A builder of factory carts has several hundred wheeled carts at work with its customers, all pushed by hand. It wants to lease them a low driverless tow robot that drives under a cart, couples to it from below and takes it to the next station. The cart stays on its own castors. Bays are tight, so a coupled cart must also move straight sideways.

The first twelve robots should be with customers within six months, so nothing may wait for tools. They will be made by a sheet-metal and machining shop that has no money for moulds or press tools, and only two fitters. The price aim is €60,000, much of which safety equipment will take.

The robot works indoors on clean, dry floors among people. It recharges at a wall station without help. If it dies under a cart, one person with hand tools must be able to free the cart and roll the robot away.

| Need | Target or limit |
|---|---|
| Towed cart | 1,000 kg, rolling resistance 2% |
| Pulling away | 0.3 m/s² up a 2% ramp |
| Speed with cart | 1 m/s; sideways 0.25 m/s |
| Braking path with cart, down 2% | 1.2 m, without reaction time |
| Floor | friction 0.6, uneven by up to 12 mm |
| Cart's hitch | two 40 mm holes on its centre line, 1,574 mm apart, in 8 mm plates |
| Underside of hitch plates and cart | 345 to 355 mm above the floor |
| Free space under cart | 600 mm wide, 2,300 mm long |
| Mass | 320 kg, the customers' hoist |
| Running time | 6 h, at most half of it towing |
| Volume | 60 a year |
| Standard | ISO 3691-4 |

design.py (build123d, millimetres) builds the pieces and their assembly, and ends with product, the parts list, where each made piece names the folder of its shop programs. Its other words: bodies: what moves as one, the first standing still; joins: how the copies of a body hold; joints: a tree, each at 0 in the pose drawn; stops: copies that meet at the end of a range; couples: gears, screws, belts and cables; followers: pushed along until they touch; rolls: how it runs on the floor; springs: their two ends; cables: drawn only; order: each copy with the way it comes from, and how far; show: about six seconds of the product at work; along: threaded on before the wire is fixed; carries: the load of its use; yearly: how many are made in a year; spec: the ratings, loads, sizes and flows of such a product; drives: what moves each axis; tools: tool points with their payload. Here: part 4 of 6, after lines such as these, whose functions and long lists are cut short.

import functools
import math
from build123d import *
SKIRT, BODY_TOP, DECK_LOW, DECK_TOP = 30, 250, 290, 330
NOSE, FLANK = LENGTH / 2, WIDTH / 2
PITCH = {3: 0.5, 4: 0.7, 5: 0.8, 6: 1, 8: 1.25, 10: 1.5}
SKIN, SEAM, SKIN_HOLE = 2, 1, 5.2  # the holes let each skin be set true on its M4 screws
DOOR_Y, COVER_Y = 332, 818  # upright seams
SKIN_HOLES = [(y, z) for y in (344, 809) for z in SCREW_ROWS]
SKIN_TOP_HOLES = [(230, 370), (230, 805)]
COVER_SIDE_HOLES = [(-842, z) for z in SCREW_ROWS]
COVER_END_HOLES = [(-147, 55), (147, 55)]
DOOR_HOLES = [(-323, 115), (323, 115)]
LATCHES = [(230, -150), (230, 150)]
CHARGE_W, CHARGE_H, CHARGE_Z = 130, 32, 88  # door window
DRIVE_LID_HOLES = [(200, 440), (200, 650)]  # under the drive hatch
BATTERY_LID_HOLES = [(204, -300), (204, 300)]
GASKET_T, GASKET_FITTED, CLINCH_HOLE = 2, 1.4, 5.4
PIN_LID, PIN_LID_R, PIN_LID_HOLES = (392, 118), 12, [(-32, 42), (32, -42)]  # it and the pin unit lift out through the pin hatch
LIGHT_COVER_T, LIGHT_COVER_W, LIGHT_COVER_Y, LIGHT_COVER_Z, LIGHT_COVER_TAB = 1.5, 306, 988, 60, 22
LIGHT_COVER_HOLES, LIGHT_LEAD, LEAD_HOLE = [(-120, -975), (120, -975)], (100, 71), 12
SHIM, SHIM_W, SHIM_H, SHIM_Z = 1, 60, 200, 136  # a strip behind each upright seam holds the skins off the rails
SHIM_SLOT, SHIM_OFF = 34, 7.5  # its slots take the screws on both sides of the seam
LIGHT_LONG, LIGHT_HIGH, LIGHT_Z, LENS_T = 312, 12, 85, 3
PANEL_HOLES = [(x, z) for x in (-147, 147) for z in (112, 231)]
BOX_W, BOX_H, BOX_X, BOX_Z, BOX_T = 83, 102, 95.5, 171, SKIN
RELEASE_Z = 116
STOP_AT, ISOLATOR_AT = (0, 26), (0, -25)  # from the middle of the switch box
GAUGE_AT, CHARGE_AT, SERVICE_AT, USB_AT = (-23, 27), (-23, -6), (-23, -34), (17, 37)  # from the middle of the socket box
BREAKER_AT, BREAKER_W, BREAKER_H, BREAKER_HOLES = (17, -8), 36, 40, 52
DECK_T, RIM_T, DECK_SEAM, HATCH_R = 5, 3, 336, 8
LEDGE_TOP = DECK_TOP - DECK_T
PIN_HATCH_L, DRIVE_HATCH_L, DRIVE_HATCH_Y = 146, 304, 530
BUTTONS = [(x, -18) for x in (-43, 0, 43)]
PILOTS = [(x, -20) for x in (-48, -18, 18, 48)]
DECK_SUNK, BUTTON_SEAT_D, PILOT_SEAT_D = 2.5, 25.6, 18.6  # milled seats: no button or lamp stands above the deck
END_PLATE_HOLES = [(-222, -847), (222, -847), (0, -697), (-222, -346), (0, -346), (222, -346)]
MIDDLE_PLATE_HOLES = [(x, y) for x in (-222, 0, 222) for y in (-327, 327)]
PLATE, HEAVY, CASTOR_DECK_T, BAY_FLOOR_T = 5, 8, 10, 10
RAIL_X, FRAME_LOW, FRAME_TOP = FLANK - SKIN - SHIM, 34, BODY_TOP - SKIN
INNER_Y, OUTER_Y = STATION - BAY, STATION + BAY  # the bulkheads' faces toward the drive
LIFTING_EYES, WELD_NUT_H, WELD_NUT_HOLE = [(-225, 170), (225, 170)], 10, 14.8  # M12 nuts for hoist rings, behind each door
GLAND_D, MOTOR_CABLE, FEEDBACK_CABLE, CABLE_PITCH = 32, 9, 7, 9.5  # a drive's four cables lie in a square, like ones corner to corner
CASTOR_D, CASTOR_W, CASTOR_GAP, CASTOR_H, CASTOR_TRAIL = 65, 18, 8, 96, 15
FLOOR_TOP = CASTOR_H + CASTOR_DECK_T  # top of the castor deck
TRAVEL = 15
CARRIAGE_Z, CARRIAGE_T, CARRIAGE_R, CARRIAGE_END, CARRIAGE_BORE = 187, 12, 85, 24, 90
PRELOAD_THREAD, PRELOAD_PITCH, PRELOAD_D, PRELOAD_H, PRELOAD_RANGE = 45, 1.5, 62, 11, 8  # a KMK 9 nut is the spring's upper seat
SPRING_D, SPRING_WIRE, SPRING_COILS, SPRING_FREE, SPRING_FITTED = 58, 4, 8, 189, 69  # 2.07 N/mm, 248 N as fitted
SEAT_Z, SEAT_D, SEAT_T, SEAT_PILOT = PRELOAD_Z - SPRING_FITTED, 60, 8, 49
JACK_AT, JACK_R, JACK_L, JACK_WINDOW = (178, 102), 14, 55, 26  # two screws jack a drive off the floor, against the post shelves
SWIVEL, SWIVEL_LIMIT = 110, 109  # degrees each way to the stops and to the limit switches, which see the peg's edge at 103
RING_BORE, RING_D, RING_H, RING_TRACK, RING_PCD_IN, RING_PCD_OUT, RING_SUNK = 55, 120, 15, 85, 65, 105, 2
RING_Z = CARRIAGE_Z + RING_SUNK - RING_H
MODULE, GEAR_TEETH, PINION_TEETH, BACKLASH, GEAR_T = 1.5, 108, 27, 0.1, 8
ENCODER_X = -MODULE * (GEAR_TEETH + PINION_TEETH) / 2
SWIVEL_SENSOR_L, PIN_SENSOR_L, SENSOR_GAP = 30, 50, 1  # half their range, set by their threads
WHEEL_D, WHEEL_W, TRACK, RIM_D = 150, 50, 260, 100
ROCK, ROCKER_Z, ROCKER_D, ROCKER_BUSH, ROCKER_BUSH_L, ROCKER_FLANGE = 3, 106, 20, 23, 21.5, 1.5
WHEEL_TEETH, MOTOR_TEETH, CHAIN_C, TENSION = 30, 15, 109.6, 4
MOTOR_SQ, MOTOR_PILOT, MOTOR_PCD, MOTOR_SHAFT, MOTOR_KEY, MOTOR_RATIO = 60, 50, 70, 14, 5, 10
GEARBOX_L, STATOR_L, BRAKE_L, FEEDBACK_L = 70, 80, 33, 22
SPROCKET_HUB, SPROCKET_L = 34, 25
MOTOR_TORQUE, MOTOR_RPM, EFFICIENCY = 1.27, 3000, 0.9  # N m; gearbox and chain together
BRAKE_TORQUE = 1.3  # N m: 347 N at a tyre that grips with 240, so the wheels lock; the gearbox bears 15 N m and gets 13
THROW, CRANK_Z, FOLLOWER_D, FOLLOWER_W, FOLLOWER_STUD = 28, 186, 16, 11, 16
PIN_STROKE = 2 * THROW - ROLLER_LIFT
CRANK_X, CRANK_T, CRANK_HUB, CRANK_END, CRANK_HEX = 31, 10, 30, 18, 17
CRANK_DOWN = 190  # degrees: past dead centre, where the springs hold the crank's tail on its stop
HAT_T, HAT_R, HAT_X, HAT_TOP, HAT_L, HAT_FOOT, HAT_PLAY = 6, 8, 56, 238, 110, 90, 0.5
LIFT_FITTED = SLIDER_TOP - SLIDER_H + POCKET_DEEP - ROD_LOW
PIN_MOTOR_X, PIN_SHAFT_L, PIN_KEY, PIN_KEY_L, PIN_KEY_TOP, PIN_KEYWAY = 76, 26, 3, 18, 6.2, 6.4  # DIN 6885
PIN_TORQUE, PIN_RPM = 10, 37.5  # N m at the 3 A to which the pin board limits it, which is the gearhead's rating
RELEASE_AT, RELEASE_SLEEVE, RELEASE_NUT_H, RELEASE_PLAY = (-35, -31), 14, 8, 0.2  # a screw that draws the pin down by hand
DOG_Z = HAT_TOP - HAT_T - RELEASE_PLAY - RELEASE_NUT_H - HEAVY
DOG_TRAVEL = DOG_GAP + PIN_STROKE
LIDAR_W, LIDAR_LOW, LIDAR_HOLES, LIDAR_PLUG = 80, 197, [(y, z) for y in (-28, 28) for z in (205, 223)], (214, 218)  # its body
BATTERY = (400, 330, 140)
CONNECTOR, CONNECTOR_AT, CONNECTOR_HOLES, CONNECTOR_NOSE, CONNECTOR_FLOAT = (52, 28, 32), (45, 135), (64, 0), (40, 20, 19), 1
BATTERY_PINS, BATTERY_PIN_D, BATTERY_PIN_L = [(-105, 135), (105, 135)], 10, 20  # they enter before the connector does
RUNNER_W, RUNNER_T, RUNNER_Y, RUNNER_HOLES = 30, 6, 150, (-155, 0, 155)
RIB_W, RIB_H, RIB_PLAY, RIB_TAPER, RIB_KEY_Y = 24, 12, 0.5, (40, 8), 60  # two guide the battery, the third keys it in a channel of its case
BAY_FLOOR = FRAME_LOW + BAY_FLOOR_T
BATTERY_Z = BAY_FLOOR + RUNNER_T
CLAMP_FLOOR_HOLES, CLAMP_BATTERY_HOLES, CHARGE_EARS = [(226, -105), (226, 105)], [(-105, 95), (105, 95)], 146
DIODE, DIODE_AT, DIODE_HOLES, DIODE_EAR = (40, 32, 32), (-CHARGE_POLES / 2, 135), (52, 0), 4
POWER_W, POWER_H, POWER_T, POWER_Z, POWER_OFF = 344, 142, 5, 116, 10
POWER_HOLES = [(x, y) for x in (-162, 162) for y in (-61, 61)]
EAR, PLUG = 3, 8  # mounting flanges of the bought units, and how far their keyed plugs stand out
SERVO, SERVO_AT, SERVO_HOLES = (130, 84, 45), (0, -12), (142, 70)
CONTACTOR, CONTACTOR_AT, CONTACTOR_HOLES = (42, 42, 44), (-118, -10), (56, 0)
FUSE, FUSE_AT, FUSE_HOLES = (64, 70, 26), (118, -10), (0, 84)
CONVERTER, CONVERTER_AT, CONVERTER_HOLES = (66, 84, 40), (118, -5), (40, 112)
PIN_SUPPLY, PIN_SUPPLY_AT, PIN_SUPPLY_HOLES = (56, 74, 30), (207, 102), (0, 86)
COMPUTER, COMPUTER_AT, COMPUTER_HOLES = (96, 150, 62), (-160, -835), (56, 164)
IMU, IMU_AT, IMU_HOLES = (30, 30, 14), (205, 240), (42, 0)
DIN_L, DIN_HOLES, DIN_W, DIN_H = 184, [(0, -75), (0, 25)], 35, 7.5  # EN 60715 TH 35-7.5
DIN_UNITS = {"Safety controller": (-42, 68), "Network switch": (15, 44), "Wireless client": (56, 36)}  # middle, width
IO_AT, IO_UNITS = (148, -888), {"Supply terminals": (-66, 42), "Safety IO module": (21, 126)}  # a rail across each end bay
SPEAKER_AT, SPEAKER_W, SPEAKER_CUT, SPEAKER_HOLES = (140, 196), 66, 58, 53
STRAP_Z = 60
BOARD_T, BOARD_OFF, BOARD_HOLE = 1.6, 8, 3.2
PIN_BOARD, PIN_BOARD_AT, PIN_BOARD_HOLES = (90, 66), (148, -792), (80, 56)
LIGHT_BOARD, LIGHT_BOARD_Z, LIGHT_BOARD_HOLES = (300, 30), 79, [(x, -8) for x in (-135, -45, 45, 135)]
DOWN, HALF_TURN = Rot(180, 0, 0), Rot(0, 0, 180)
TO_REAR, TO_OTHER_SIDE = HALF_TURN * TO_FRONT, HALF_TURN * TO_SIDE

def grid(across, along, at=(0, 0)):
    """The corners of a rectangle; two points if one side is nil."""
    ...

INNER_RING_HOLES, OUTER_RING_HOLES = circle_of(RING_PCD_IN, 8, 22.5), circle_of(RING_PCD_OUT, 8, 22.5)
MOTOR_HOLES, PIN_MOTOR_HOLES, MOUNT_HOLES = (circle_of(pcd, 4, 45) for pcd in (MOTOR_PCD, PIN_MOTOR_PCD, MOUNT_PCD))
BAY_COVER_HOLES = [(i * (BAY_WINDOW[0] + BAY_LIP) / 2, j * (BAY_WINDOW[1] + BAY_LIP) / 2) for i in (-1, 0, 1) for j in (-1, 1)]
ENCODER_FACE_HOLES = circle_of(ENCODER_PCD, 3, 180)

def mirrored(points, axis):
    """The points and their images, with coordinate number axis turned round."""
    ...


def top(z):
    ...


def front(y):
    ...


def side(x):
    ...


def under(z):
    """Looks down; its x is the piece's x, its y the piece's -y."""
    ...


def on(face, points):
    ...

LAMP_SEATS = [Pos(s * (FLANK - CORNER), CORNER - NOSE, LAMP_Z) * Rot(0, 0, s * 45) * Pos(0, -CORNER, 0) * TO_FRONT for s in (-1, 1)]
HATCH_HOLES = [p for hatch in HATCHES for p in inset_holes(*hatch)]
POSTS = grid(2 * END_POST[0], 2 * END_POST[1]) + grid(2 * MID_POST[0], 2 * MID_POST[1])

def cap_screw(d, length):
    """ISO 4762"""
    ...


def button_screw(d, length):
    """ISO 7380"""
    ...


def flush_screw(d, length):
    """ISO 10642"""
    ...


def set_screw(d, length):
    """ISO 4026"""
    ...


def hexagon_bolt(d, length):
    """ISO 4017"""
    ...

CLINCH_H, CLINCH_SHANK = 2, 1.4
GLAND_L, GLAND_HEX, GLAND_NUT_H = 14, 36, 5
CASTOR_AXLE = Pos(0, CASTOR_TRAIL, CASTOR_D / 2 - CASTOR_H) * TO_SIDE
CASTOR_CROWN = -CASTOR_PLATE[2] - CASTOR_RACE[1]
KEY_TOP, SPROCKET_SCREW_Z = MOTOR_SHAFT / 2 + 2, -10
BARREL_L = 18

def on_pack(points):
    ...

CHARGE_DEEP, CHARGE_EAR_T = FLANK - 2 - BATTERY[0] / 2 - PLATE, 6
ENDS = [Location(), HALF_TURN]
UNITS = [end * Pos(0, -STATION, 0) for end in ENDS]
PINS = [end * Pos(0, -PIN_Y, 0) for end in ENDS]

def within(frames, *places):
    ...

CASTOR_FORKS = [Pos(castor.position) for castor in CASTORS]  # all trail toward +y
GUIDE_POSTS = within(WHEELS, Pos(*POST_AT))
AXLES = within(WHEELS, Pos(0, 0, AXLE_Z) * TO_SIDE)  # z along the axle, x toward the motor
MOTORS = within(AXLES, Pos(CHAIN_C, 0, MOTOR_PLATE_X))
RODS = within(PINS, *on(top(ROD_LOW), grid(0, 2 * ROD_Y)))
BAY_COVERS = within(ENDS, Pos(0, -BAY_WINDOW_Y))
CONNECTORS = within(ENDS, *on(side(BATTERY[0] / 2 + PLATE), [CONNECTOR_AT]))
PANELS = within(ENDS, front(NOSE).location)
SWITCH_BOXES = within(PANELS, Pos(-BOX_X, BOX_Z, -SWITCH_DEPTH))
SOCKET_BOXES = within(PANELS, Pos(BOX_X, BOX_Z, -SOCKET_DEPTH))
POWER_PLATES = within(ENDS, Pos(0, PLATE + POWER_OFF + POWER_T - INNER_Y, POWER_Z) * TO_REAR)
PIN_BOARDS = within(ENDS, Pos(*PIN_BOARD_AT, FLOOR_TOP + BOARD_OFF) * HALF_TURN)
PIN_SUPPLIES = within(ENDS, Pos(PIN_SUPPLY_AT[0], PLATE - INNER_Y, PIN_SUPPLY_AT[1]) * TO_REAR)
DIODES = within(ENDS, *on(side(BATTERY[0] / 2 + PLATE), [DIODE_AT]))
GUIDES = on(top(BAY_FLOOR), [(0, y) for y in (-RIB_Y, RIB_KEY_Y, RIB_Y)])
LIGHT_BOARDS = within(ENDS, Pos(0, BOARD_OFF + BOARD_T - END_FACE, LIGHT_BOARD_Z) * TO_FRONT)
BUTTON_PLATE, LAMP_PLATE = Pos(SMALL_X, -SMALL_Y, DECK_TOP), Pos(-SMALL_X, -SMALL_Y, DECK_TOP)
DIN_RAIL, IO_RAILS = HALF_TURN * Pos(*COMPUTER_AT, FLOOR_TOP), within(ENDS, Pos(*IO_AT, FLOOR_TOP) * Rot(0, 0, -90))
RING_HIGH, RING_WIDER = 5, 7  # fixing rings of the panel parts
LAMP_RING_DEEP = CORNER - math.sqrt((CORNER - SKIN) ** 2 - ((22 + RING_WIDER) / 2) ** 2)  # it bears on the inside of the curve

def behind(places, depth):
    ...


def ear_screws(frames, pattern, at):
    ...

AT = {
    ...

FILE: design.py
    "Lidar screw": within(ENDS, *on(side(RAIL_X), LIDAR_HOLES)),
    # battery and power
    "Battery runner": within(ENDS, Pos(0, -RUNNER_Y, BAY_FLOOR)),
    "Runner screw": within(ENDS, *on(top(BATTERY_Z), [(x, -RUNNER_Y) for x in RUNNER_HOLES])),
    "Battery guide": GUIDES,
    "Battery guide screw": within(GUIDES, *on(top(RIB_H), [(x, 0) for x in RUNNER_HOLES])),
    "Battery": [Pos(0, 0, BATTERY_Z)],
    "Battery clamp": ENDS,
    "Clamp screw": within(ENDS, *on(top(BAY_FLOOR + PLATE), CLAMP_FLOOR_HOLES)),
    "Battery screw": on(side(BATTERY[0] / 2 + PLATE), CLAMP_BATTERY_HOLES),
    "Battery pin": on(side(-BATTERY[0] / 2), BATTERY_PINS),
    "Battery connector": CONNECTORS,
    "Connector screw": within(CONNECTORS, *on(top(DIODE_EAR), grid(*CONNECTOR_HOLES))),
    "Charging block": within(ENDS, *on(side(BATTERY[0] / 2 + PLATE), [(0, CHARGE_Z)])),
    "Charging block screw": within(ENDS, *on(side(BATTERY[0] / 2 + PLATE + CHARGE_EAR_T), grid(CHARGE_EARS, 0, (0, CHARGE_Z)))),
    "Charging diode": DIODES,
    "Diode screw": within(DIODES, *on(top(DIODE_EAR), grid(*DIODE_HOLES))),
    "Pin converter": PIN_SUPPLIES,
    "Pin converter screw": ear_screws(PIN_SUPPLIES, PIN_SUPPLY_HOLES, (0, 0)),
    "Power plate": POWER_PLATES,
    "Plate standoff": within(POWER_PLATES, *on(top(-POWER_T - POWER_OFF), POWER_HOLES)),
    "Power plate screw": within(POWER_PLATES, *on(Plane.XY, POWER_HOLES)),
    "Servo drive": within(POWER_PLATES, Pos(*SERVO_AT)),
    "Contactor": within(POWER_PLATES, Pos(*CONTACTOR_AT)),
    "Main fuse": within(POWER_PLATES[:1], Pos(*FUSE_AT)),
    "Converter": within(POWER_PLATES[1:], Pos(*CONVERTER_AT)),
    "Drive screw": within(POWER_PLATES, *on(top(EAR), grid(*SERVO_HOLES, SERVO_AT) + grid(*CONTACTOR_HOLES, CONTACTOR_AT))),
    "Fuse screw": ear_screws(POWER_PLATES[:1], FUSE_HOLES, FUSE_AT),
    "Converter screw": ear_screws(POWER_PLATES[1:], CONVERTER_HOLES, CONVERTER_AT),
    # controls
    "Computer": [Pos(*COMPUTER_AT, FLOOR_TOP)],
    "Inertial sensor": [Pos(*IMU_AT, BAY_FLOOR)],
    "Control screw": ear_screws([Pos(0, 0, FLOOR_TOP)], COMPUTER_HOLES, COMPUTER_AT) + ear_screws([Pos(0, 0, BAY_FLOOR)], IMU_HOLES, IMU_AT),
    "DIN rail": [DIN_RAIL, *IO_RAILS],
    "DIN rail screw": within([DIN_RAIL, *IO_RAILS], *on(top(1), DIN_HOLES)),
    **{name: [DIN_RAIL * Pos(0, middle, DIN_H)] for name, (middle, _) in DIN_UNITS.items()},
    **{name: within(IO_RAILS, Pos(0, middle, DIN_H)) for name, (middle, _) in IO_UNITS.items()},
    "Pin board": PIN_BOARDS,
    "Light board": LIGHT_BOARDS,
    "Board standoff": within(PIN_BOARDS, *on(top(-BOARD_OFF), grid(*PIN_BOARD_HOLES)))
        + behind(within(LIGHT_BOARDS, *on(top(BOARD_T + BOARD_OFF), LIGHT_BOARD_HOLES)), 0),
    "Board screw": within(PIN_BOARDS, *on(top(BOARD_T), grid(*PIN_BOARD_HOLES))) + behind(within(LIGHT_BOARDS, *on(Plane.XY, LIGHT_BOARD_HOLES)), 0),
    "Light cover": ENDS,
    "Light cover screw": behind(within(ENDS, *on(top(CASTOR_H), LIGHT_COVER_HOLES)), LIGHT_COVER_T),
    "Lead grommet": within(ENDS, *on(front(LIGHT_COVER_Y + LIGHT_COVER_T / 2), [LIGHT_LEAD])),
    "Speaker": within(ENDS, *on(front(OUTER_Y + PLATE), [SPEAKER_AT])),
    "Speaker screw": within(ENDS, *on(front(OUTER_Y + PLATE + 2), grid(SPEAKER_HOLES, SPEAKER_HOLES, SPEAKER_AT))),
    "Earth strap": within(ENDS, *on(front(OUTER_Y + PLATE), [(0, STRAP_Z)])),
    "Strap screw": within(ENDS, *on(front(OUTER_Y + PLATE + 2), [(0, STRAP_Z)])),
    # service panels
    "Service panel": PANELS,
    "Switch box": SWITCH_BOXES,
    "Socket box": SOCKET_BOXES,
    "Panel screw": within(PANELS, *on(Plane.XY, PANEL_HOLES)),
    "Stop button": within(SWITCH_BOXES, Pos(*STOP_AT)),
    "Stop collar": within(SWITCH_BOXES, Pos(*STOP_AT)),
    "Stop contacts": behind(within(SWITCH_BOXES, Pos(*STOP_AT)), BOX_T),
    "Main switch": within(SWITCH_BOXES, Pos(*ISOLATOR_AT)),
    "Main switch contacts": behind(within(SWITCH_BOXES, Pos(*ISOLATOR_AT)), BOX_T),
    "Brake release button": within(PANELS, Pos(0, RELEASE_Z)),
    "Battery gauge": within(SOCKET_BOXES, Pos(*GAUGE_AT)),
    "Charging socket": within(SOCKET_BOXES, Pos(*CHARGE_AT)),
    "Service socket": within(SOCKET_BOXES, Pos(*SERVICE_AT)),
    "USB socket": within(SOCKET_BOXES, Pos(*USB_AT)),
    "Socket ring": behind(within(SOCKET_BOXES, *on(Plane.XY, [GAUGE_AT, CHARGE_AT, SERVICE_AT, USB_AT])), BOX_T),
    "Release ring": behind(within(PANELS, Pos(0, RELEASE_Z)), SKIN),
    "Breaker": within(SOCKET_BOXES, Pos(*BREAKER_AT, -BOX_T)),
    "Breaker screw": within(SOCKET_BOXES, *on(Plane.XY, grid(0, BREAKER_HOLES, BREAKER_AT))),
    # skins
    "End cover": ENDS,
    "Cover top": within(ENDS, Pos(0, 0, FRAME_TOP)),
    "Light lens": within(ENDS, *on(front(NOSE - SKIN), [(0, LIGHT_Z)])),
    "Corner lamp": within(ENDS, *LAMP_SEATS),
    "Corner lamp ring": behind(within(ENDS, *LAMP_SEATS), LAMP_RING_DEEP),
    "Cover screw": within(ENDS, *on(front(NOSE), COVER_END_HOLES), *on(side(FLANK), COVER_SIDE_HOLES),
                          *on(Plane(TO_OTHER_SIDE).offset(FLANK), [(-y, z) for y, z in COVER_SIDE_HOLES])),
    "Seam strip": within(ENDS, *on(side(RAIL_X), [(s * (seam + SHIM_OFF), SHIM_Z) for seam in (COVER_Y, DOOR_Y) for s in (-1, 1)])),
    "Side skin": ENDS,
    "Handed skin": ENDS,
    "Skin screw": within(ENDS, *on(side(FLANK), mirrored(SKIN_HOLES, 0)), *on(top(BODY_TOP), mirrored(SKIN_TOP_HOLES, 1))),
    "Door": ENDS,
    "Door screw": within(ENDS, *on(side(FLANK), DOOR_HOLES)),
    "Wing fastener": within(ENDS, *on(top(BODY_TOP), LATCHES)),
    "Drive lid": within(ENDS, Pos(0, 0, FRAME_TOP)),
    "Battery lid": [Pos(0, 0, FRAME_TOP)],
    "Pin lid": within(PINS, Pos(0, 0, FRAME_TOP)),
    "Pin lid screw": within(PINS, *on(top(BODY_TOP), PIN_LID_HOLES)),

    "Clinch nut": within(BAY_COVERS, *on(under(FRAME_TOP), BAY_COVER_HOLES)),
    "Bay gasket": within(BAY_COVERS, Pos(0, 0, BODY_TOP)),
    "Bay cover": within(BAY_COVERS, Pos(0, 0, BODY_TOP + GASKET_FITTED)),
    "Bay cover screw": within(BAY_COVERS, *on(top(BODY_TOP + GASKET_FITTED + SKIN), BAY_COVER_HOLES)),
    "Lid screw": within(ENDS, *on(top(BODY_TOP), mirrored(DRIVE_LID_HOLES, 1) + BATTERY_LID_HOLES)),
    "Antenna": [Pos(0, 0, BODY_TOP)],
    "Antenna ring": [under(FRAME_TOP).location],
    # deck
    "Deck post": on(top(FRAME_TOP), POSTS),
    "Deck post screw": behind(on(top(FRAME_TOP), POSTS), PLATE),
    "Deck rim": within(ENDS, Pos(0, 0, DECK_LOW)),
    "Deck ledge": [Pos(0, 0, LEDGE_TOP)],
    "Ledge screw": on(top(LEDGE_TOP), POSTS),
    "Deck end plate": within(ENDS, Pos(0, 0, DECK_TOP)),
    "Deck middle plate": [Pos(0, 0, DECK_TOP)],
    "Pin hatch": within(PINS, Pos(0, 0, DECK_TOP)),
    "Drive hatch": within(ENDS, Pos(0, -DRIVE_HATCH_Y, DECK_TOP)),
    "Button plate": [BUTTON_PLATE],
    "Lamp plate": [LAMP_PLATE],
    "Blank plate": within([HALF_TURN], BUTTON_PLATE, LAMP_PLATE),
    "Deck screw": within(ENDS, *on(top(DECK_TOP), HATCH_HOLES + END_PLATE_HOLES)) + on(top(DECK_TOP), MIDDLE_PLATE_HOLES),
    **{name: [BUTTON_PLATE * Pos(*at, -DECK_SUNK)] for name, at in zip(("Start button", "Pause button", "Reset button"), BUTTONS)},
    "Button ring": behind(within([BUTTON_PLATE], *on(Plane.XY, BUTTONS)), DECK_T),
    "Status lamp": within([LAMP_PLATE], *on(top(-DECK_SUNK), PILOTS)),
    "Status lamp ring": behind(within([LAMP_PLATE], *on(Plane.XY, PILOTS)), DECK_T),
}


def copies(name, piece):
    return [place * piece for place in AT[name]]


CAP, BUTTON, FLUSH, SET, HEX = "ISO4762", "ISO7380", "ISO10642", "ISO4026", "ISO4017"
# All screws on castors, drives and pin units go in with medium threadlocker.
# The gearbox screws have hexagon heads, so that a spanner reaches them behind the chain when it is tensioned.
SCREWS = {  # standard, thread, length
    "Castor screw": (CAP, 8, 12), "Housing screw": (CAP, 6, 20), "Post screw": (FLUSH, 8, 20), "Seat screw": (CAP, 10, 25),
    "Ring screw": (CAP, 5, 20), "Swivel peg": (CAP, 8, 8), "Encoder screw": (CAP, 3, 16), "Pinion set screw": (SET, 3, 8), "Yoke screw": (CAP, 5, 35),
    "Rocker set screw": (SET, 6, 10), "Axle set screw": (SET, 8, 12), "Motor plate screw": (FLUSH, 8, 20), "Gearbox screw": (HEX, 5, 16),
    "Motor screw": (CAP, 5, 16),
    "Sprocket set screw": (SET, 5, 8), "Sprocket screw": (CAP, 6, 16), "Axle screw": (FLUSH, 8, 20), "Guard screw": (BUTTON, 4, 8),
    "Tie screw": (BUTTON, 4, 6), "Bridge screw": (BUTTON, 4, 10), "Tray screw": (FLUSH, 4, 16), "Slip ring set screw": (SET, 5, 10),
    "Jack screw": (SET, 10, JACK_L), "Release screw": (HEX, 8, 100), "Connector screw": (CAP, 4, 8),
    "Light cover screw": (BUTTON, 4, 8), "Pin lid screw": (BUTTON, 5, 8), "Bay cover screw": (BUTTON, 4, 8),
    "Pin frame screw": (CAP, 8, 16), "Guide screw": (CAP, 6, 12), "Slider screw": (CAP, 8, 25), "Rod screw": (CAP, 6, 16),
    "Pin motor screw": (CAP, 4, 35),
    "Crank housing screw": (CAP, 5, 12), "Shaft set screw": (SET, 3, 5), "Crank set screw": (SET, 5, 6),
    "Scanner screw": (CAP, 5, 10), "Bracket screw": (CAP, 6, 12), "Lidar screw": (FLUSH, 5, 12), "Clip screw": (BUTTON, 4, 6),
    "Runner screw": (FLUSH, 4, 12), "Clamp screw": (CAP, 5, 12), "Battery screw": (CAP, 6, 16), "Charging block screw": (CAP, 4, 10),
    "Power plate screw": (CAP, 5, 10), "Drive screw": (CAP, 4, 8), "Fuse screw": (CAP, 4, 8), "Converter screw": (CAP, 4, 8),
    "Control screw": (CAP, 4, 8), "Battery guide screw": (FLUSH, 4, 20), "Diode screw": (CAP, 4, 8), "Pin converter screw": (CAP, 4, 8),
    "DIN rail screw": (BUTTON, 4, 8), "Board screw": (CAP, 3, 6), "Speaker screw": (CAP, 3, 6), "Strap screw": (BUTTON, 5, 8),
    "Panel screw": (BUTTON, 4, 8), "Breaker screw": (BUTTON, 3, 6), "Cover screw": (BUTTON, 4, 8), "Skin screw": (BUTTON, 4, 8),
    "Door screw": (BUTTON, 4, 8), "Lid screw": (BUTTON, 4, 8),
    "Deck post screw": (CAP, 8, 16), "Ledge screw": (FLUSH, 6, 16), "Deck screw": (FLUSH, 5, 10),
}


def screw(name):
    standard, thread, length = SCREWS[name]
    return {CAP: cap_screw, BUTTON: button_screw, FLUSH: flush_screw, SET: set_screw, HEX: hexagon_bolt}[standard](thread, length)


# ================================================================ What the pieces are

GREY, BLACK, FRAME_COAT, ZINC = "#b4bfc3 paint", "#16181a paint", "#26282b paint", "zinc steel"
DECK_COAT = "#2e3438 paint"
S235, S355, DC01, C45, FREE = "mild steel S235", "structural steel S355", "steel DC01", "steel C45", "free-cutting steel 11SMnPb30"
SHEET_ALLOY, BAR_ALLOY = "aluminium 5052-H32", "aluminium 6061-T6"
MADE = [
    (S235, FRAME_COAT, ["Side rail", "Battery floor", "Inner bulkhead", "Outer bulkhead", "Castor deck", "Post shelf", "End plate"]),
    (DC01, GREY, ["End cover", "Cover top", "Side skin", "Handed skin", "Door", "Service panel", "Switch box", "Socket box"]),
    (DC01, ZINC, ["Chain guard", "Light cover"]),
    (DC01, "blackened steel", ["Seam strip"]),
    (SHEET_ALLOY, GREY, ["Drive lid", "Battery lid", "Pin lid", "Bay cover"]),
    (S235, BLACK, ["Deck rim", "Deck ledge"]),
    (SHEET_ALLOY, DECK_COAT, ["Deck end plate", "Deck middle plate", "Pin hatch", "Drive hatch", "Button plate", "Lamp plate", "Blank plate"]),
    (S235, ZINC, ["Carriage", "Motor plate", "Scanner bracket", "Battery clamp", "Cable bridge", "Release dog"]),
    (S355, ZINC, ["Pin frame"]),
    (FREE, ZINC, ["Deck post", "Post housing", "Spring seat", "Pin guide", "Crank housing", "Spring rod", "Wheel hub", "Bearing spacer", "Axle cap"]),
    (C45, "chrome", ["Guide post", "Tow pin"]),
    (C45, "blackened steel", ["Swivel gear", "Rocker pin", "Axle", "Slider", "Crank", "Crank shaft"]),
    (BAR_ALLOY, "aluminium", ["Yoke", "Axle block"]),
    ("acetal (POM)", "white plastic", ["Encoder pinion", "Battery runner", "Battery guide", "Cable tray"]),
    ("foam", "black rubber", ["Bay gasket"]),
    ("spring steel", "steel", ["Suspension spring", "Lift spring"]),
    (SHEET_ALLOY, "aluminium", ["Power plate"]),
    ("acrylic", "#dcfff2 plastic", ["Light lens"]),
    ("FR4", "green", ["Pin board", "Light board"]),
]


def thread(male, d, start, end, pitch=None, at=(0, 0)):
    return {"male": male, "d": d, "pitch": pitch or PITCH[d], "from": [*at, start], "to": [*at, end]}


def tapped(d, face, points, depth):
    return [{"male": False, "d": d, "pitch": PITCH[d], "from": [*face.from_local_coords(p)], "to": [*face.from_local_coords((*p, -depth))]}
            for p in points]


def bought(name, material, finish, grams, threads=(), **more):
    return {"bought": name, "material": material, "finish": finish, "grams": grams, **({"threads": list(threads)} if threads else {}), **more}


def in_panel(name, d, finish, grams, length=BARREL_L):
    return bought(name, "PA6", finish, grams, [thread(True, d, 0, -length, 1.5 if d == 22 else 1)])


def fixing_ring(d):
    return bought(f"fixing ring M{d}", "PA6", "black plastic", 3, [thread(False, d, 0, RING_HIGH, 1.5 if d == 22 else 1)])


CASTOR = "low twin-wheel swivel castor for guided vehicles, top plate 75 x 75, two wheels 65 x 18 polyurethane, 150 kg"
SLEWING_RING = "bolted crossed roller bearing 55 x 120 x 15, both rings tapped, sealed, static 29.5 kN"
ENCODER = "two-channel multi-turn absolute safety encoder 36 mm, PL d, 24 V"
SLIP_RING = "sealed slip ring 70 x 103, six 20 A rings and fourteen screened 2 A rings with gold contacts, plugs on both sides"
GEARBOX = "planetary gearbox 60 mm, 10:1, 15 N m, keyed input and output 14"
MOTOR = f"servo motor 60 mm, 48 V 400 W 3000 rpm 1.27 N m, with 24 V spring brake of {BRAKE_TORQUE} N m and digital safety encoder, PL d"
PIN_MOTOR = f"brushed motor with 160:1 planetary gearhead, 42 x 132, 24 V 3 A, {PIN_RPM} rpm, {PIN_TORQUE} N m, keyed shaft 10"
FOLLOWER = "needle cam follower CF6, 16 x 11"
SCANNER = "safety laser scanner 270 degrees, 24 V 6 W, two safe outputs, 32 switched field sets, ranges over Ethernet"
STOP = "mushroom emergency stop 40 mm with yellow collar, 22 mm mounting, two NC contacts"
MAIN_SWITCH = "battery isolator 60 V 100 A, load break, rotary knob for a padlock, plate 48 x 48, 22 mm mounting"
PACK = "lithium iron phosphate battery 48 V 50 Ah, stainless case, with protection, thermistors, fused charge poles, isolated CANopen"
BOUGHT = {
    **{name: bought("rubber grommet for a 30 mm hole, 5 mm panel", "rubber EPDM", "black rubber", 3)
       for name in ("Bulkhead grommet", "Bracket grommet")},
    "Motor gland": bought("split cable gland M32 x 1.5, insert for two 9 mm and two 7 mm cables", "PC V0", "grey plastic", 28,
                          [thread(True, GLAND_D, 0, -GLAND_L, 1.5)]),
    "Gland nut": bought("split lock nut M32 x 1.5", "PC V0", "grey plastic", 3, [thread(False, GLAND_D, 0, GLAND_NUT_H, 1.5)]),
    "Harness clip": bought("P-clip for a 24 mm bundle, 12 wide", "PA6", "black plastic", 2),
    "Cable tie": bought("screw-on saddle with cable tie 4.8 mm", "PA6", "black plastic", 3),
    "Lead grommet": bought("rubber grommet for a 12 mm hole, 1.5 mm panel", "rubber EPDM", "black rubber", 0.5),
    "Clinch nut": bought("self-clinching nut M4 for 1.4 mm sheet and over", "steel", ZINC, 0.7, [thread(False, 4, CLINCH_H, -CLINCH_SHANK)]),
    "Preload nut": bought("lock nut KMK 9, M45 x 1.5, with locking screw", "steel", "steel", 110,
                          [thread(False, PRELOAD_THREAD, 0, PRELOAD_H, PRELOAD_PITCH)]),
    "Jack nut": {"bought": "ISO4035 M10"},
    "Slip ring stator": bought(SLIP_RING, "aluminium", "#30343a paint", 330),
    "Slip ring rotor": bought(SLIP_RING, "aluminium", "aluminium", 140),
    "Release sleeve": bought("spacer sleeve 8.2 x 14 x 14", "steel", ZINC, 11),
    "Release nut": bought("prevailing torque nut ISO 7040 M8, set with high-strength threadlocker", "steel", ZINC, 5,
                          [thread(False, 8, 0, RELEASE_NUT_H)]),
    "Battery pin": bought("locating pin 10 x 20 with lead-in cone, M6 stud", "hardened steel", "steel", 12, [thread(True, 6, 0, -PLATE)]),
    "Battery connector": bought("floating drawer connector 80 V, touch-proof, two 100 A, two 60 A and four signal poles", "PBT-GF30 V0",
                                "grey plastic", 110),
    "Lifting nut": bought("hexagon weld nut DIN 929 M12", "steel", "steel", 14, [thread(False, 12, 0, WELD_NUT_H, 1.75)]),
    "Castor plate": bought(CASTOR, "steel", ZINC, 380),
    "Castor fork": bought(CASTOR, "steel", ZINC, 380),
    "Castor wheel": bought(CASTOR, "polyurethane on steel", "#8a4a30 plastic", 220),
    "Post bush": bought("compact linear ball bush 25 x 35 x 40, sealed at both ends, static 1670 N", "bearing steel", "steel", 66),
    "Peel washer": bought("laminated shim washer 6.4 x 17 x 2, peels in 0.05", "stainless steel", "stainless steel", 3.1),
    "Housing washer": bought("heavy washer DIN 7349 M6, 6.4 x 17 x 3", "steel", ZINC, 4.6),
    "Pin bush": bought("sintered bush 25 x 32 x 25", "sintered bronze", "bronze", 52),
    "Crank bush": bought("sintered bush 20 x 26 x 20", "sintered bronze", "bronze", 29),
    "Gearbox washer": {"bought": "ISO7089 M5"},
    "Pin frame washer": {"bought": "ISO7089 M8"},
    "Follower nut": {"bought": "ISO4032 M6"},
    "Swivel outer ring": bought(SLEWING_RING, "bearing steel", "steel", 560, tapped(5, top(RING_H), OUTER_RING_HOLES, RING_H)),
    "Swivel inner ring": bought(SLEWING_RING, "bearing steel", "steel", 440, tapped(5, top(RING_H), INNER_RING_HOLES, RING_H)),
    **{name: bought("rubber-faced stop pin 16 x 14, M8", "steel, rubber face", "black rubber", 16, [thread(True, 8, 0, -10)])
       for name in ("Swivel stop", "Crank stop")},
    "Rocker buffer": bought("polyurethane buffer 16 x 20, M6 stud", "polyurethane on steel", "black rubber", 9, [thread(True, 6, 0, -8)]),
    **{name: bought("inductive limit switch M8 x 30, range 2 mm, 24 V", "stainless steel", "steel", 12, [thread(True, 8, 0, SWIVEL_SENSOR_L - 4, 1)])
       for name in ("Swivel switch", "Crank switch")},
    "Pin switch": bought("inductive limit switch M8 x 50, range 2 mm, 24 V", "stainless steel", "steel", 16,
                         [thread(True, 8, 0, PIN_SENSOR_L - 4, 1)]),
    "Swivel switch nut": {"bought": "ISO4035 M8x1"},
    "Pin switch nut": {"bought": "ISO4035 M8x1"},
    "Swivel encoder": bought(ENCODER, "aluminium", "#24508c paint", 95, tapped(3, under(0), ENCODER_FACE_HOLES, 6)),
    "Encoder shaft": bought(ENCODER, "stainless steel", "steel", 9),
    "Rocker circlip": bought("shaft circlip DIN 471 20 x 1.2", "spring steel", "blackened steel", 1.3, flexible=True),
    "Axle circlip": bought("shaft circlip DIN 471 25 x 1.2", "spring steel", "blackened steel", 1.9, flexible=True),
    "Rocker bush": bought("flanged bush, PTFE lined, 20 x 23 x 21.5", "steel, bronze and PTFE", "bronze", 20),
    "Gearbox": bought(GEARBOX, "steel", "steel", 850, [t for face in (Plane.XY, under(-GEARBOX_L)) for t in tapped(5, face, MOTOR_HOLES, 12)]),
    "Gearbox input": bought(GEARBOX, "steel", "steel", 50),
    "Gearbox output": bought(GEARBOX, "steel", "steel", 240),
    "Motor stator": bought(MOTOR, "aluminium, copper and iron", "black paint", 900),
    "Motor brake": bought(MOTOR, "steel", "dark grey paint", 400),
    "Motor encoder": bought(MOTOR, "aluminium", "#a02020 paint", 100),
    "Motor rotor": bought(MOTOR, "steel and magnets", "steel", 500),
    "Motor sprocket": bought("sprocket 06B-1, 15 teeth, bore 14, keyway 5", C45, "steel", 170,
                             tapped(5, side(SPROCKET_HUB / 2), [(0, SPROCKET_SCREW_Z)], SPROCKET_HUB / 2 - KEY_TOP)),
    "Wheel sprocket": bought("plate sprocket 06B-1, 30 teeth, bored 50, six bolt holes", C45, "steel", 160),
    "Chain": bought("roller chain 06B-1, simplex, 46 pitches", "steel", "grey steel", 180),
    "Tyre": bought("press-on tyre 150 x 50, bore 100, polyurethane 92 Shore A on a steel band", "polyurethane on steel", "#7a4028 plastic", 950),
    "Bearing inner ring": {"bought": "BEARING 6004"},
    "Bearing outer ring": {"bought": "BEARING 6004"},
    "Pin wiper": bought("rod wiper in a steel case, ISO 6195 type B, 25 x 35 x 7 / 10", "rubber NBR", "black rubber", 9),
    "Pin motor": bought(PIN_MOTOR, "steel and zinc", "steel", 850, tapped(4, Plane.XY, PIN_MOTOR_HOLES, 8)),
    "Pin motor shaft": bought(PIN_MOTOR, C45, "steel", 22),
    "Follower stud": bought(FOLLOWER, "bearing steel", "steel", 9, [thread(True, 6, -FOLLOWER_STUD / 2, -FOLLOWER_STUD)]),
    "Follower roller": bought(FOLLOWER, "bearing steel", "steel", 11),
    "Scanner body": bought(SCANNER, "aluminium", "#f2c832 paint", 1010),
    "Scanner hood": bought(SCANNER, "PC", "black plastic", 250),
    "Side lidar": bought("compact safety laser scanner 80 x 80 x 95, 270 degrees, 24 V 6 W, two safe outputs, 32 switched field sets, "
                         "ranges over Ethernet", "aluminium and PC", "black plastic", 800,
                         tapped(5, side(LIDAR_W / 2), [(y, z - FRAME_TOP) for y, z in LIDAR_HOLES], 9)),
    "Battery": bought(PACK, "stainless steel", "stainless steel", 22000, tapped(6, side(BATTERY[0] / 2), on_pack(CLAMP_BATTERY_HOLES), 14)),
    "Charging block": bought("two-pole charging contact block 60 V 50 A", "PA6-GF30 V0", "#3e4650 plastic", 320),
    "Charging diode": bought("ideal diode module 100 V 60 A, 1 milliohm", "aluminium", "#30343a paint", 90),
    "Pin converter": bought("DC converter 48 V to 24 V, 120 W, fused input, constant current limit 5 A", "aluminium", "aluminium", 240),
    **{name: bought("hexagon standoff M5 x 10 + 8, male and female", "steel", ZINC, 5, [thread(True, 5, 0, -8), thread(False, 5, POWER_OFF, 2)])
       for name in ("Plate standoff", "Lid standoff")},
    "Board standoff": bought("hexagon standoff M3 x 8 + 4, male and female", "brass", "brass", 1.6,
                             [thread(True, 3, 0, -4), thread(False, 3, BOARD_OFF, 2)]),
    "Servo drive": bought("two-axis servo drive 48 V, 2 x 12 A, 25 A peak, with 24 V logic, brake chopper, bus tap, Ethernet, CANopen and "
                          "safe motion over FSoE (STO, SS1, SLS, SLT, SBC, safe speed)", "aluminium", "#30343a paint", 850),
    "Contactor": bought("DC contactor 48 V 100 A, coil 24 V, with precharge", "PA6-GF30 V0", "black plastic", 220),
    "Main fuse": bought("covered fuse block 80 V with a 60 A, a 10 A and two 25 A fuses, plus and minus bars", "PA6-GF30 V0", "#c8501e plastic", 260),
    "Converter": bought("DC converter 48 V to 24 V, 300 W", "aluminium", "aluminium", 520),
    "Computer": bought("fanless navigation computer 24 V 35 W, six Ethernet ports", "aluminium", "#30343a paint", 1400),
    "Inertial sensor": bought("inertial sensor, CANopen, 24 V", "aluminium", "#d06018 paint", 35),
    "Safety IO module": bought("modular safety input and output station 24 V, two-port FSoE head and eight slices, 126 wide, rail clip", "PC V0",
                               "#e8c020 plastic", 620),
    "DIN rail": bought("DIN rail TH 35-7.5, 184 long", "steel", ZINC, 62),
    "Safety controller": bought("safety controller, category 3, FSoE master with motion monitor, 24 V 6 W, rail clip", "PC V0", "#e8c020 plastic", 380),
    "Network switch": bought("8-port Ethernet switch, 24 V 5 W, rail clip", "PC V0", "#2c5a4a plastic", 250),
    "Wireless client": bought("wireless LAN client 24 V 6 W, rail clip", "PC V0", "grey plastic", 300),
    "Supply terminals": bought("supercapacitor buffer 24 V 5 A, 200 J, decoupled input, outputs fused at 6.3 A and 4 A, rail clip", "PA6 V0 and brass",
                               "#3060b0 plastic", 320),
    "Antenna": in_panel("puck antenna 50 mm, 2.4 and 5 GHz", 16, "black plastic", 45),
    "Speaker": bought("warning loudspeaker 66 mm with tone generator, 24 V 5 W", "steel", "black paint", 150),
    "Earth strap": bought("antistatic strap 22 x 2, with a steel eyelet", "rubber", "black rubber", 5),
    "Stop button": in_panel(STOP, 22, "#e01414 plastic", 28),
    "Stop collar": bought(STOP, "PA6", "#f0c820 plastic", 8),
    "Stop contacts": bought(STOP, "PA6", "grey plastic", 32, [thread(False, 22, 0, BARREL_L, 1.5)]),
    "Main switch": in_panel(MAIN_SWITCH, 22, "black plastic", 35),
    "Main switch contacts": bought(MAIN_SWITCH, "PA6-GF30 V0", "grey plastic", 140, [thread(False, 22, 0, BARREL_L, 1.5)]),
    "Brake release button": in_panel("round selector knob, two latched positions, one NO and two NC contacts, 16 mm mounting, 24 V", 16,
                                     "#46505a plastic", 14),
    "Battery gauge": in_panel("battery gauge, 24 V, input 0 to 10 V", 16, "black plastic", 20),
    "Charging socket": in_panel("two-pole charging socket 60 V 20 A, shrouded contacts, with cap", 16, "#98a4ac plastic", 20),
    "Service socket": in_panel("circular connector M12 D, 4 pins, panel", 16, "black plastic", 15),
    "USB socket": in_panel("USB panel socket with cap", 16, "#b8c4c8 plastic", 12),
    "Breaker": bought("two-pole circuit breaker 80 V 20 A, panel mount", "PBT-GF30 V0", "#e4e8e8 plastic", 150,
                      tapped(3, Plane.XY, grid(0, BREAKER_HOLES), 7)),
    "Corner lamp": in_panel("signal lamp 22 mm, LED, 24 V, amber, flat 34 mm lens", 22, "#ff6410 plastic", 18),
    "Start button": in_panel("panel push button 22 mm, momentary, flush, lit 24 V, green", 22, "#4ad848 plastic", 30, 26),
    "Pause button": in_panel("panel push button 22 mm, momentary, flush, lit 24 V, white", 22, "white plastic", 30, 26),
    "Reset button": in_panel("panel push button 22 mm, momentary, flush, lit 24 V, yellow", 22, "#f0f050 plastic", 30, 26),
    "Status lamp": in_panel("panel indicator lamp 16 mm, LED, 24 V, white", 16, "#e8ecec plastic", 12, 24),
    **{name: fixing_ring(16) for name in ("Socket ring", "Release ring", "Antenna ring", "Status lamp ring")},
    **{name: fixing_ring(22) for name in ("Corner lamp ring", "Button ring")},
    "Wing fastener": bought("low wing panel fastener M5, 56 x 18", "zinc", "chrome", 28, [thread(True, 5, 0, -SKIN - PLATE)]),
}
DARK_SCREWS = ("Panel screw", "Cover screw", "Skin screw", "Door screw", "Deck screw")
PIECES = {
    **{name: {"folder": name.lower().replace(" ", "_"), "material": material, "finish": finish} for material, finish, names in MADE
       for name in names},
    **BOUGHT,
    **{name: {"bought": f"{standard} M{d}x{length}", "finish": "blackened steel" if name in DARK_SCREWS else ZINC}
       for name, (standard, d, length) in SCREWS.items()},
}
PIECES["Post cap"] = PIECES["Axle cap"]


def named(share, *pieces):
    """The copies of these pieces in one share (k, of n): an end is (k, 2), a wheel's quarter (k, 4)."""
    k, n = share
    return [f"{piece}-{i + 1}" for piece in pieces for i in range(k * len(AT[piece]) // n, (k + 1) * len(AT[piece]) // n)]


ALL = (0, 1)


def pairs(first, second, how):
    """Joins each copy of the first piece to the copy of the second that it belongs to."""
    return [[copy, f"{second}-{i * len(AT[second]) // len(AT[first]) + 1}", how] for i, copy in enumerate(named(ALL, first))]


def point(frame, x, y, z):
    return [round(v, 3) for v in (frame * Pos(x, y, z)).position]


def direction(frame, way):
    return [round(v, 4) for v in (frame * Pos(*way)).position - frame.position]


# ================================================================ Bodies and joints

END_NAMES = ["front", "rear"]
WHEEL_NAMES = ["front left", "front right", "rear right", "rear left"]
CASTOR_NAMES = ["front right castor", "front left castor", "rear left castor", "rear right castor"]
CASTOR_WHEELS = [f"{name} {which}" for name in CASTOR_NAMES for which in ("wheel", "twin wheel")]
WHEEL_RATIO = MOTOR_RATIO * WHEEL_TEETH / MOTOR_TEETH
WHEEL_TORQUE = round(MOTOR_TORQUE * WHEEL_RATIO * EFFICIENCY, 2)  # the rated cart asks 16.2 N m of each wheel
ACROSS, ALONG, UP = [1, 0, 0], [0, 1, 0], [0, 0, 1]
BODIES, JOINTS, STOPS, COUPLES, FOLLOWERS, SPRINGS, DRIVES = {"chassis": named(ALL, "Side rail")}, [], [], [], [], [], []


def joint(name, kind, parent, body, members, at, axis, **more):
    BODIES[body] = members
    JOINTS.append({"name": name, "type": kind, "on": parent, "moves": body, "at": at, "axis": axis, **more})


for k, (end, unit, pin) in enumerate(zip(END_NAMES, UNITS, PINS)):
    half, n, first, second = (k, 2), k + 1, 2 * k + 1, 2 * k + 2
    joint(f"{end} suspension", "slide", "chassis", f"{end} carriage",
          named(half, "Carriage", "Guide post", "Post cap", "Post screw", "Spring seat", "Seat screw", "Swivel outer ring", "Ring screw",
                "Swivel stop", "Swivel switch", "Swivel switch nut", "Swivel encoder", "Encoder screw", "Cable tray", "Tray screw",
                "Slip ring stator", "Jack screw", "Jack nut"),
          point(unit, 0, 0, CARRIAGE_Z), UP, range=[-TRAVEL, TRAVEL])  # the wheels follow dips and bumps
    joint(f"{end} swivel", "hinge", f"{end} carriage", f"{end} yoke",
          named(half, "Yoke", "Swivel inner ring", "Swivel gear", "Swivel peg", "Yoke screw", "Rocker pin", "Rocker circlip",
                "Rocker set screw", "Slip ring rotor", "Slip ring set screw"),
          point(unit, 0, 0, RING_Z + RING_H / 2), UP, range=[-SWIVEL, SWIVEL])
    joint(f"{end} encoder", "hinge", f"{end} carriage", f"{end} encoder pinion", named(half, "Encoder pinion", "Encoder shaft", "Pinion set screw"),
          point(unit, ENCODER_X, 0, CARRIAGE_Z), UP)
    joint(f"{end} rocker", "hinge", f"{end} yoke", f"{end} carrier",
          named(half, "Axle block", "Rocker bush", "Rocker buffer", "Axle", "Axle set screw", "Axle circlip", "Motor plate", "Motor plate screw",
                "Gearbox", "Motor stator", "Motor brake", "Motor encoder",
                "Motor screw", "Gearbox washer", "Gearbox screw", "Chain", "Chain guard", "Guard screw", "Cable tie", "Tie screw",
                "Cable bridge", "Bridge screw", "Bearing inner ring", "Bearing spacer", "Axle cap", "Axle screw"),
          point(unit, 0, 0, ROCKER_Z), direction(unit, ALONG), range=[-ROCK, ROCK])
    # A switch sees the crank's tail 6.5 degrees before each end, wherever the cart holds the pin. The pin board runs the motor for 0.55 s
    # (150 degrees at most), then at a quarter of the speed until that switch, and brakes it: the springs lay the tail on its stop.
    joint(f"{end} crank", "hinge", "chassis", f"{end} crank",
          named(half, "Crank", "Crank shaft", "Pin motor shaft", "Shaft set screw", "Crank set screw", "Follower stud", "Follower nut"),
          point(pin, PIN_MOTOR_X, 0, CRANK_Z), direction(pin, ACROSS), range=[0, CRANK_DOWN])
    joint(f"{end} roller", "hinge", f"{end} crank", f"{end} roller", named(half, "Follower roller"),
          point(pin, CRANK_X - FOLLOWER_W / 2, 0, CRANK_Z + THROW), direction(pin, ACROSS))
    joint(f"{end} pin", "slide", "chassis", f"{end} pin", named(half, "Tow pin", "Slider", "Slider screw"), point(pin, 0, 0, HAT_TOP), UP,
          range=[-PIN_STROKE, 0])
    # Without power, a 13 mm ratchet spanner in the scanner slot winds the dog down, and the pin with it; the thread holds it there.
    joint(f"{end} release screw", "hinge", "chassis", f"{end} release screw", named(half, "Release screw", "Release nut"),
          point(pin, *RELEASE_AT, HAT_TOP), UP, range=[0, round(360 * DOG_TRAVEL / PITCH[8])])
    joint(f"{end} release dog", "slide", "chassis", f"{end} release dog", named(half, "Release dog"), point(pin, *RELEASE_AT, DOG_Z), UP,
          range=[-DOG_TRAVEL, 0])
    COUPLES.append({"follows": f"{end} release dog", "drive": f"{end} release screw", "ratio": -PITCH[8] / 360,
                    "between": [f"Release dog-{n}", f"Release screw-{n}"]})
    STOPS += [{"joint": f"{end} suspension", "at": -TRAVEL, "between": [f"Carriage-{n}", f"Post housing-{first}"]},
              {"joint": f"{end} suspension", "at": TRAVEL, "between": [f"Spring seat-{first}", f"Post housing-{first}"]},
              {"joint": f"{end} swivel", "at": SWIVEL, "between": [f"Swivel peg-{n}", f"Swivel stop-{first}"]},
              {"joint": f"{end} swivel", "at": -SWIVEL, "between": [f"Swivel peg-{n}", f"Swivel stop-{second}"]},
              {"joint": f"{end} rocker", "at": -ROCK, "between": [f"Rocker buffer-{first}", f"Yoke-{n}"]},
              {"joint": f"{end} rocker", "at": ROCK, "between": [f"Rocker buffer-{second}", f"Yoke-{n}"]},
              {"joint": f"{end} crank", "at": CRANK_DOWN, "between": [f"Crank-{n}", f"Crank stop-{n}"]},
              {"joint": f"{end} release dog", "at": 0, "between": [f"Release dog-{n}", f"Release nut-{first}"]},
              {"joint": f"{end} release dog", "at": -DOG_TRAVEL, "between": [f"Release dog-{n}", f"Release nut-{second}"]},
              {"joint": f"{end} pin", "at": 0, "between": [f"Slider-{n}", f"Pin guide-{n}"]}]
    COUPLES.append({"follows": f"{end} encoder", "drive": f"{end} swivel", "ratio": -GEAR_TEETH / PINION_TEETH,
                    "between": [f"Encoder pinion-{n}", f"Swivel gear-{n}"]})
    FOLLOWERS.append({"joint": f"{end} pin", "between": [f"Slider-{n}", f"Follower roller-{n}", f"Release dog-{n}"], "toward": 1})
    DRIVES.append({"joint": f"{end} crank", "by": [f"Pin motor-{n}", f"Pin motor shaft-{n}"], "rated": PIN_TORQUE, "peak": PIN_TORQUE,
                   "speed": 6 * PIN_RPM, "brake": False})

for k, (name, axle, motor) in enumerate(zip(WHEEL_NAMES, AXLES, MOTORS)):
    quarter, n, end = (k, 4), k + 1, END_NAMES[k // 2]
    joint(f"{name} wheel", "hinge", f"{end} carrier", f"{name} wheel",
          named(quarter, "Wheel hub", "Tyre", "Wheel sprocket", "Sprocket screw", "Bearing outer ring"), point(axle, 0, 0, TRACK / 2), ACROSS)
    joint(f"{name} gearbox", "hinge", f"{end} carrier", f"{name} gearbox shaft",
          named(quarter, "Gearbox output", "Motor sprocket", "Sprocket set screw"), point(motor, 0, 0, 0), ACROSS)
    joint(f"{name} rotor", "hinge", f"{end} carrier", f"{name} rotor", named(quarter, "Motor rotor", "Gearbox input"), point(motor, 0, 0, -GEARBOX_L),
          ACROSS)
    COUPLES += [{"follows": f"{name} gearbox", "drive": f"{name} wheel", "between": [f"Motor sprocket-{n}", f"Wheel sprocket-{n}"],
                 "belt": f"Chain-{n}"},
                {"follows": f"{name} rotor", "drive": f"{name} gearbox", "ratio": MOTOR_RATIO,
                 "between": [f"Gearbox input-{n}", f"Gearbox output-{n}"], "unit": True}]
    DRIVES.append({"joint": f"{name} wheel", "by": [f"Motor stator-{n}", f"Motor rotor-{n}"], "rated": WHEEL_TORQUE, "peak": 2 * WHEEL_TORQUE,
                   "speed": 6 * MOTOR_RPM / WHEEL_RATIO, "brake": True})
    SPRINGS += [{"copy": f"Suspension spring-{n}", "from": ["chassis", point(GUIDE_POSTS[k], 0, 0, SEAT_Z + SPRING_FITTED)],
                 "to": [f"{end} carriage", point(GUIDE_POSTS[k], 0, 0, SEAT_Z)]},
                {"copy": f"Lift spring-{n}", "from": ["chassis", point(RODS[k], 0, 0, 0)], "to": [f"{end} pin", point(RODS[k], 0, 0, LIFT_FITTED)]}]

for k, (name, fork) in enumerate(zip(CASTOR_NAMES, CASTOR_FORKS)):
    joint(f"{name} swivel", "hinge", "chassis", f"{name} fork", [f"Castor fork-{k + 1}"], point(fork, 0, 0, CASTOR_CROWN), UP)
    for n, s in ((2 * k + 1, 1), (2 * k + 2, -1)):
        joint(CASTOR_WHEELS[n - 1], "hinge", f"{name} fork", CASTOR_WHEELS[n - 1], [f"Castor wheel-{n}"],
              point(fork * CASTOR_AXLE, 0, 0, s * (CASTOR_GAP + CASTOR_W) / 2), ACROSS)

JOINS = [  # welds are MIG fillets on frame and deck, TIG on the skins, ground flush
    *[[rail, other, "weld"] for rail in named(ALL, "Side rail")
      for other in named(ALL, "Battery floor", "Inner bulkhead", "Outer bulkhead", "Castor deck")],
    *pairs("Inner bulkhead", "Battery floor", "weld"), *pairs("Outer bulkhead", "Castor deck", "weld"), *pairs("End plate", "Castor deck", "weld"),
    *[[f"Post shelf-{n}", other, "weld"]
      for n, others in enumerate([("Side rail-1", "Inner bulkhead-1"), ("Side rail-2", "Outer bulkhead-1"), ("Side rail-2", "Inner bulkhead-2"),
                                  ("Side rail-1", "Outer bulkhead-2")], 1) for other in others],
    *pairs("Lifting nut", "Side rail", "weld"), *pairs("Deck rim", "Deck ledge", "weld"), ["Deck rim-1", "Deck rim-2", "weld"],
    *pairs("Cover top", "End cover", "weld"), *pairs("Switch box", "Service panel", "weld"), *pairs("Socket box", "Service panel", "weld"),
    *pairs("Light lens", "End cover", "glue"),
    *pairs("Post bush", "Post housing", "press"), *pairs("Pin bush", "Pin guide", "press"), *pairs("Pin wiper", "Pin guide", "press"),
    *pairs("Crank bush", "Crank housing", "press"), *pairs("Rocker bush", "Axle block", "press"), *pairs("Clinch nut", "Battery lid", "press"),
    *pairs("Tyre", "Wheel hub", "press"), *pairs("Bearing outer ring", "Wheel hub", "press"),
    *[[f"{unit}-1", "DIN rail-1", "snap"] for unit in DIN_UNITS], *[[f"{unit}-{n}", f"DIN rail-{n + 1}", "snap"] for unit in IO_UNITS for n in (1, 2)],
]


# ================================================================ Order of assembly

def put(piece, share=ALL, way=UP, travel=None, path=None, together=()):
    """A step for each direction that the copies come from; way and path are in the piece's own frame."""
    steps = {}
    for copy in named(share, piece):
        number = copy.rpartition("-")[2]
        place = AT[piece][int(number) - 1]
        move = {"from": direction(place, way), "travel": travel or (SCREWS[piece][2] + 4 if piece in SCREWS else 30)}
        if path:
            move = {"path": [direction(place, leg) for leg in path]}
        steps.setdefault((str(move), number if together else 0), {"put": [], **move})["put"] += [copy, *[f"{other}-{number}" for other in together]]
    return list(steps.values())


def built_aside(name, steps, frame, *legs):
    """A group, and the step that puts it in along these legs, from its place outward."""
    return [{"group": name, "steps": steps}, {"put": [f"@{name}"], "path": [direction(frame, leg) for leg in legs]}]


BACK = (0, 0, -1)


def wheel_steps(k):
    q = (k, 4)
    return built_aside(f"{WHEEL_NAMES[k]} wheel", [
        *put("Wheel hub", q), *put("Tyre", q, travel=60), *put("Bearing outer ring", (2 * k, 8), together=["Bearing inner ring"]),
        *put("Bearing spacer", q, travel=60),
        *put("Bearing outer ring", (2 * k + 1, 8), together=["Bearing inner ring"]), *put("Wheel sprocket", q, BACK), *put("Sprocket screw", q)],
                       AXLES[k], (0, 0, 90))


def motor_steps(k):
    q = (k, 4)
    return built_aside(f"{WHEEL_NAMES[k]} motor", [
        *put("Gearbox", q, together=["Gearbox input", "Gearbox output"]),
        *put("Motor stator", q, BACK, together=["Motor brake", "Motor encoder", "Motor rotor"]), *put("Motor screw", q)], MOTORS[k], (0, 0, -40),
                       (120, 0, 0))


def drive_steps(k):
    h, end, unit = (k, 2), END_NAMES[k], UNITS[k]
    return built_aside(f"{end} drive", [
        *put("Carriage", h), *put("Swivel outer ring", h, BACK, together=["Swivel inner ring"]), *put("Ring screw", h), *put("Swivel stop", h),
        *put("Swivel switch", h), *put("Swivel switch nut", h),
        *put("Swivel encoder", h, travel=40, together=["Encoder shaft"]), *put("Encoder screw", h), *put("Encoder pinion", h, BACK),
        *put("Pinion set screw", h),
        *built_aside(f"{end} gear", [*put("Swivel gear", h), *put("Swivel peg", h)], unit, (0, 0, -40)),
        *put("Yoke", h, BACK), *put("Yoke screw", h), *put("Cable tray", h), *put("Tray screw", h),
        *put("Slip ring stator", h, travel=110, together=["Slip ring rotor"]), *put("Slip ring set screw", h, travel=40),
        *put("Jack screw", h), *put("Jack nut", h, travel=40),
        *built_aside(f"{end} axle",
                     [*put("Axle block", h), *put("Rocker bush", h), *put("Rocker buffer", h), *put("Cable bridge", h), *put("Bridge screw", h),
                      *put("Cable tie", h), *put("Tie screw", h), *put("Axle", h, travel=240), *put("Axle set screw", h)], unit, (0, 0, -80)),
        *put("Rocker pin", h, travel=130), *put("Rocker circlip", h), *put("Rocker set screw", h),
        *put("Motor plate", h, travel=100), *put("Motor plate screw", h), *put("Axle circlip", h, travel=90),
        *motor_steps(2 * k), *motor_steps(2 * k + 1),
        *put("Gearbox washer", h), *put("Gearbox screw", h), *put("Motor sprocket", h, travel=40), *put("Sprocket set screw", h),
        *wheel_steps(2 * k), *wheel_steps(2 * k + 1), *put("Axle cap", h), *put("Axle screw", h), {"put": named(h, "Chain"), "in_place": "opened"},
        *put("Chain guard", h, ACROSS, 100), *put("Guard screw", h), *put("Guide post", h, BACK), *put("Post cap", h), *put("Post screw", h)], unit,
                       (0, 0, 260))


def pin_steps(k):
    h, end, pin = (k, 2), END_NAMES[k], PINS[k]
    return built_aside(f"{end} pin unit", [
        *put("Pin frame", h), *built_aside(f"{end} pin guide", [*put("Pin guide", h), *put("Pin bush", h, travel=35), *put("Pin wiper", h)], pin,
                                           (0, 0, 30)), *put("Guide screw", h),
        *built_aside(f"{end} pin drive", [
            *put("Pin motor", h, together=["Pin motor shaft"]), *put("Crank shaft", h), *put("Shaft set screw", h),
            *built_aside(f"{end} crank bearing", [*put("Crank housing", h), *put("Crank bush", h)], pin, (-60, 0, 0)), *put("Pin motor screw", h)],
                     pin, (60, 0, 0)),
        *put("Crank housing screw", h), *put("Crank stop", h, travel=15),
        *built_aside(f"{end} crank", [*put("Crank", h), *put("Follower stud", h, together=["Follower roller"]), *put("Follower nut", h)], pin,
                     (-20, 0, 0), (0, 0, -100)), *put("Crank set screw", h),
        *put("Release sleeve", h), *put("Release screw", h), *put("Release nut", (2 * k, 4), BACK, 85), *put("Release dog", h, BACK, 75),
        *put("Release nut", (2 * k + 1, 4), BACK, 15),
        *put("Tow pin", h, travel=120), *put("Slider", h, BACK, 100), *put("Slider screw", h), *put("Lift spring", h, BACK, 100),
        *put("Spring rod", h, BACK, 140), *put("Rod screw", h),
        *put("Pin switch", h, travel=45), *put("Crank switch", h), *put("Pin switch nut", h), *put("Lid standoff", h)], pin,
                       (0, 0, 14), (-18, 0, 0), (0, 0, 160))


def power_steps(k):
    h = (k, 2)
    third = [*put("Main fuse"), *put("Fuse screw")] if k == 0 else [*put("Converter"), *put("Converter screw")]
    return built_aside(f"{END_NAMES[k]} power plate",
                       [*put("Power plate", h), *put("Servo drive", h), *put("Contactor", h), *put("Drive screw", h), *third], ENDS[k], (0, 45, 0),
                       (0, 0, 220))


def scanner_steps(k):
    h = (k, 2)
    return built_aside(f"{END_NAMES[k]} scanner",
                       [*put("Scanner bracket", h), *put("Bracket grommet", h), *put("Scanner body", h, (0, -1, 0), together=["Scanner hood"]),
                        *put("Scanner screw", h)], ENDS[k], (0, 0, 130))


def cover_steps(k):
    h = (k, 2)
    return built_aside(f"{END_NAMES[k]} cover", [*put("End cover", h), *put("Cover top", h), *put("Light lens", h)], ENDS[k], (0, -250, 0))


def panel_steps(k):
    h = (k, 2)
    parts = ("Stop collar", "Stop button", "Stop contacts", "Main switch", "Main switch contacts", "Brake release button", "Release ring",
             "Battery gauge", "Charging socket", "Service socket", "USB socket", "Socket ring")
    return built_aside(f"{END_NAMES[k]} service panel", [
        *put("Service panel", h), *put("Switch box", h, BACK), *put("Socket box", h, BACK),
        *[step for part in parts for step in put(part, h, travel=60)],
        *put("Breaker", h, BACK), *put("Breaker screw", h)], ENDS[k], (0, -110, 0))


def both(steps):
    return [*steps(0), *steps(1)]


def in_turn(*pieces):
    return [step for piece in pieces for step in put(piece)]
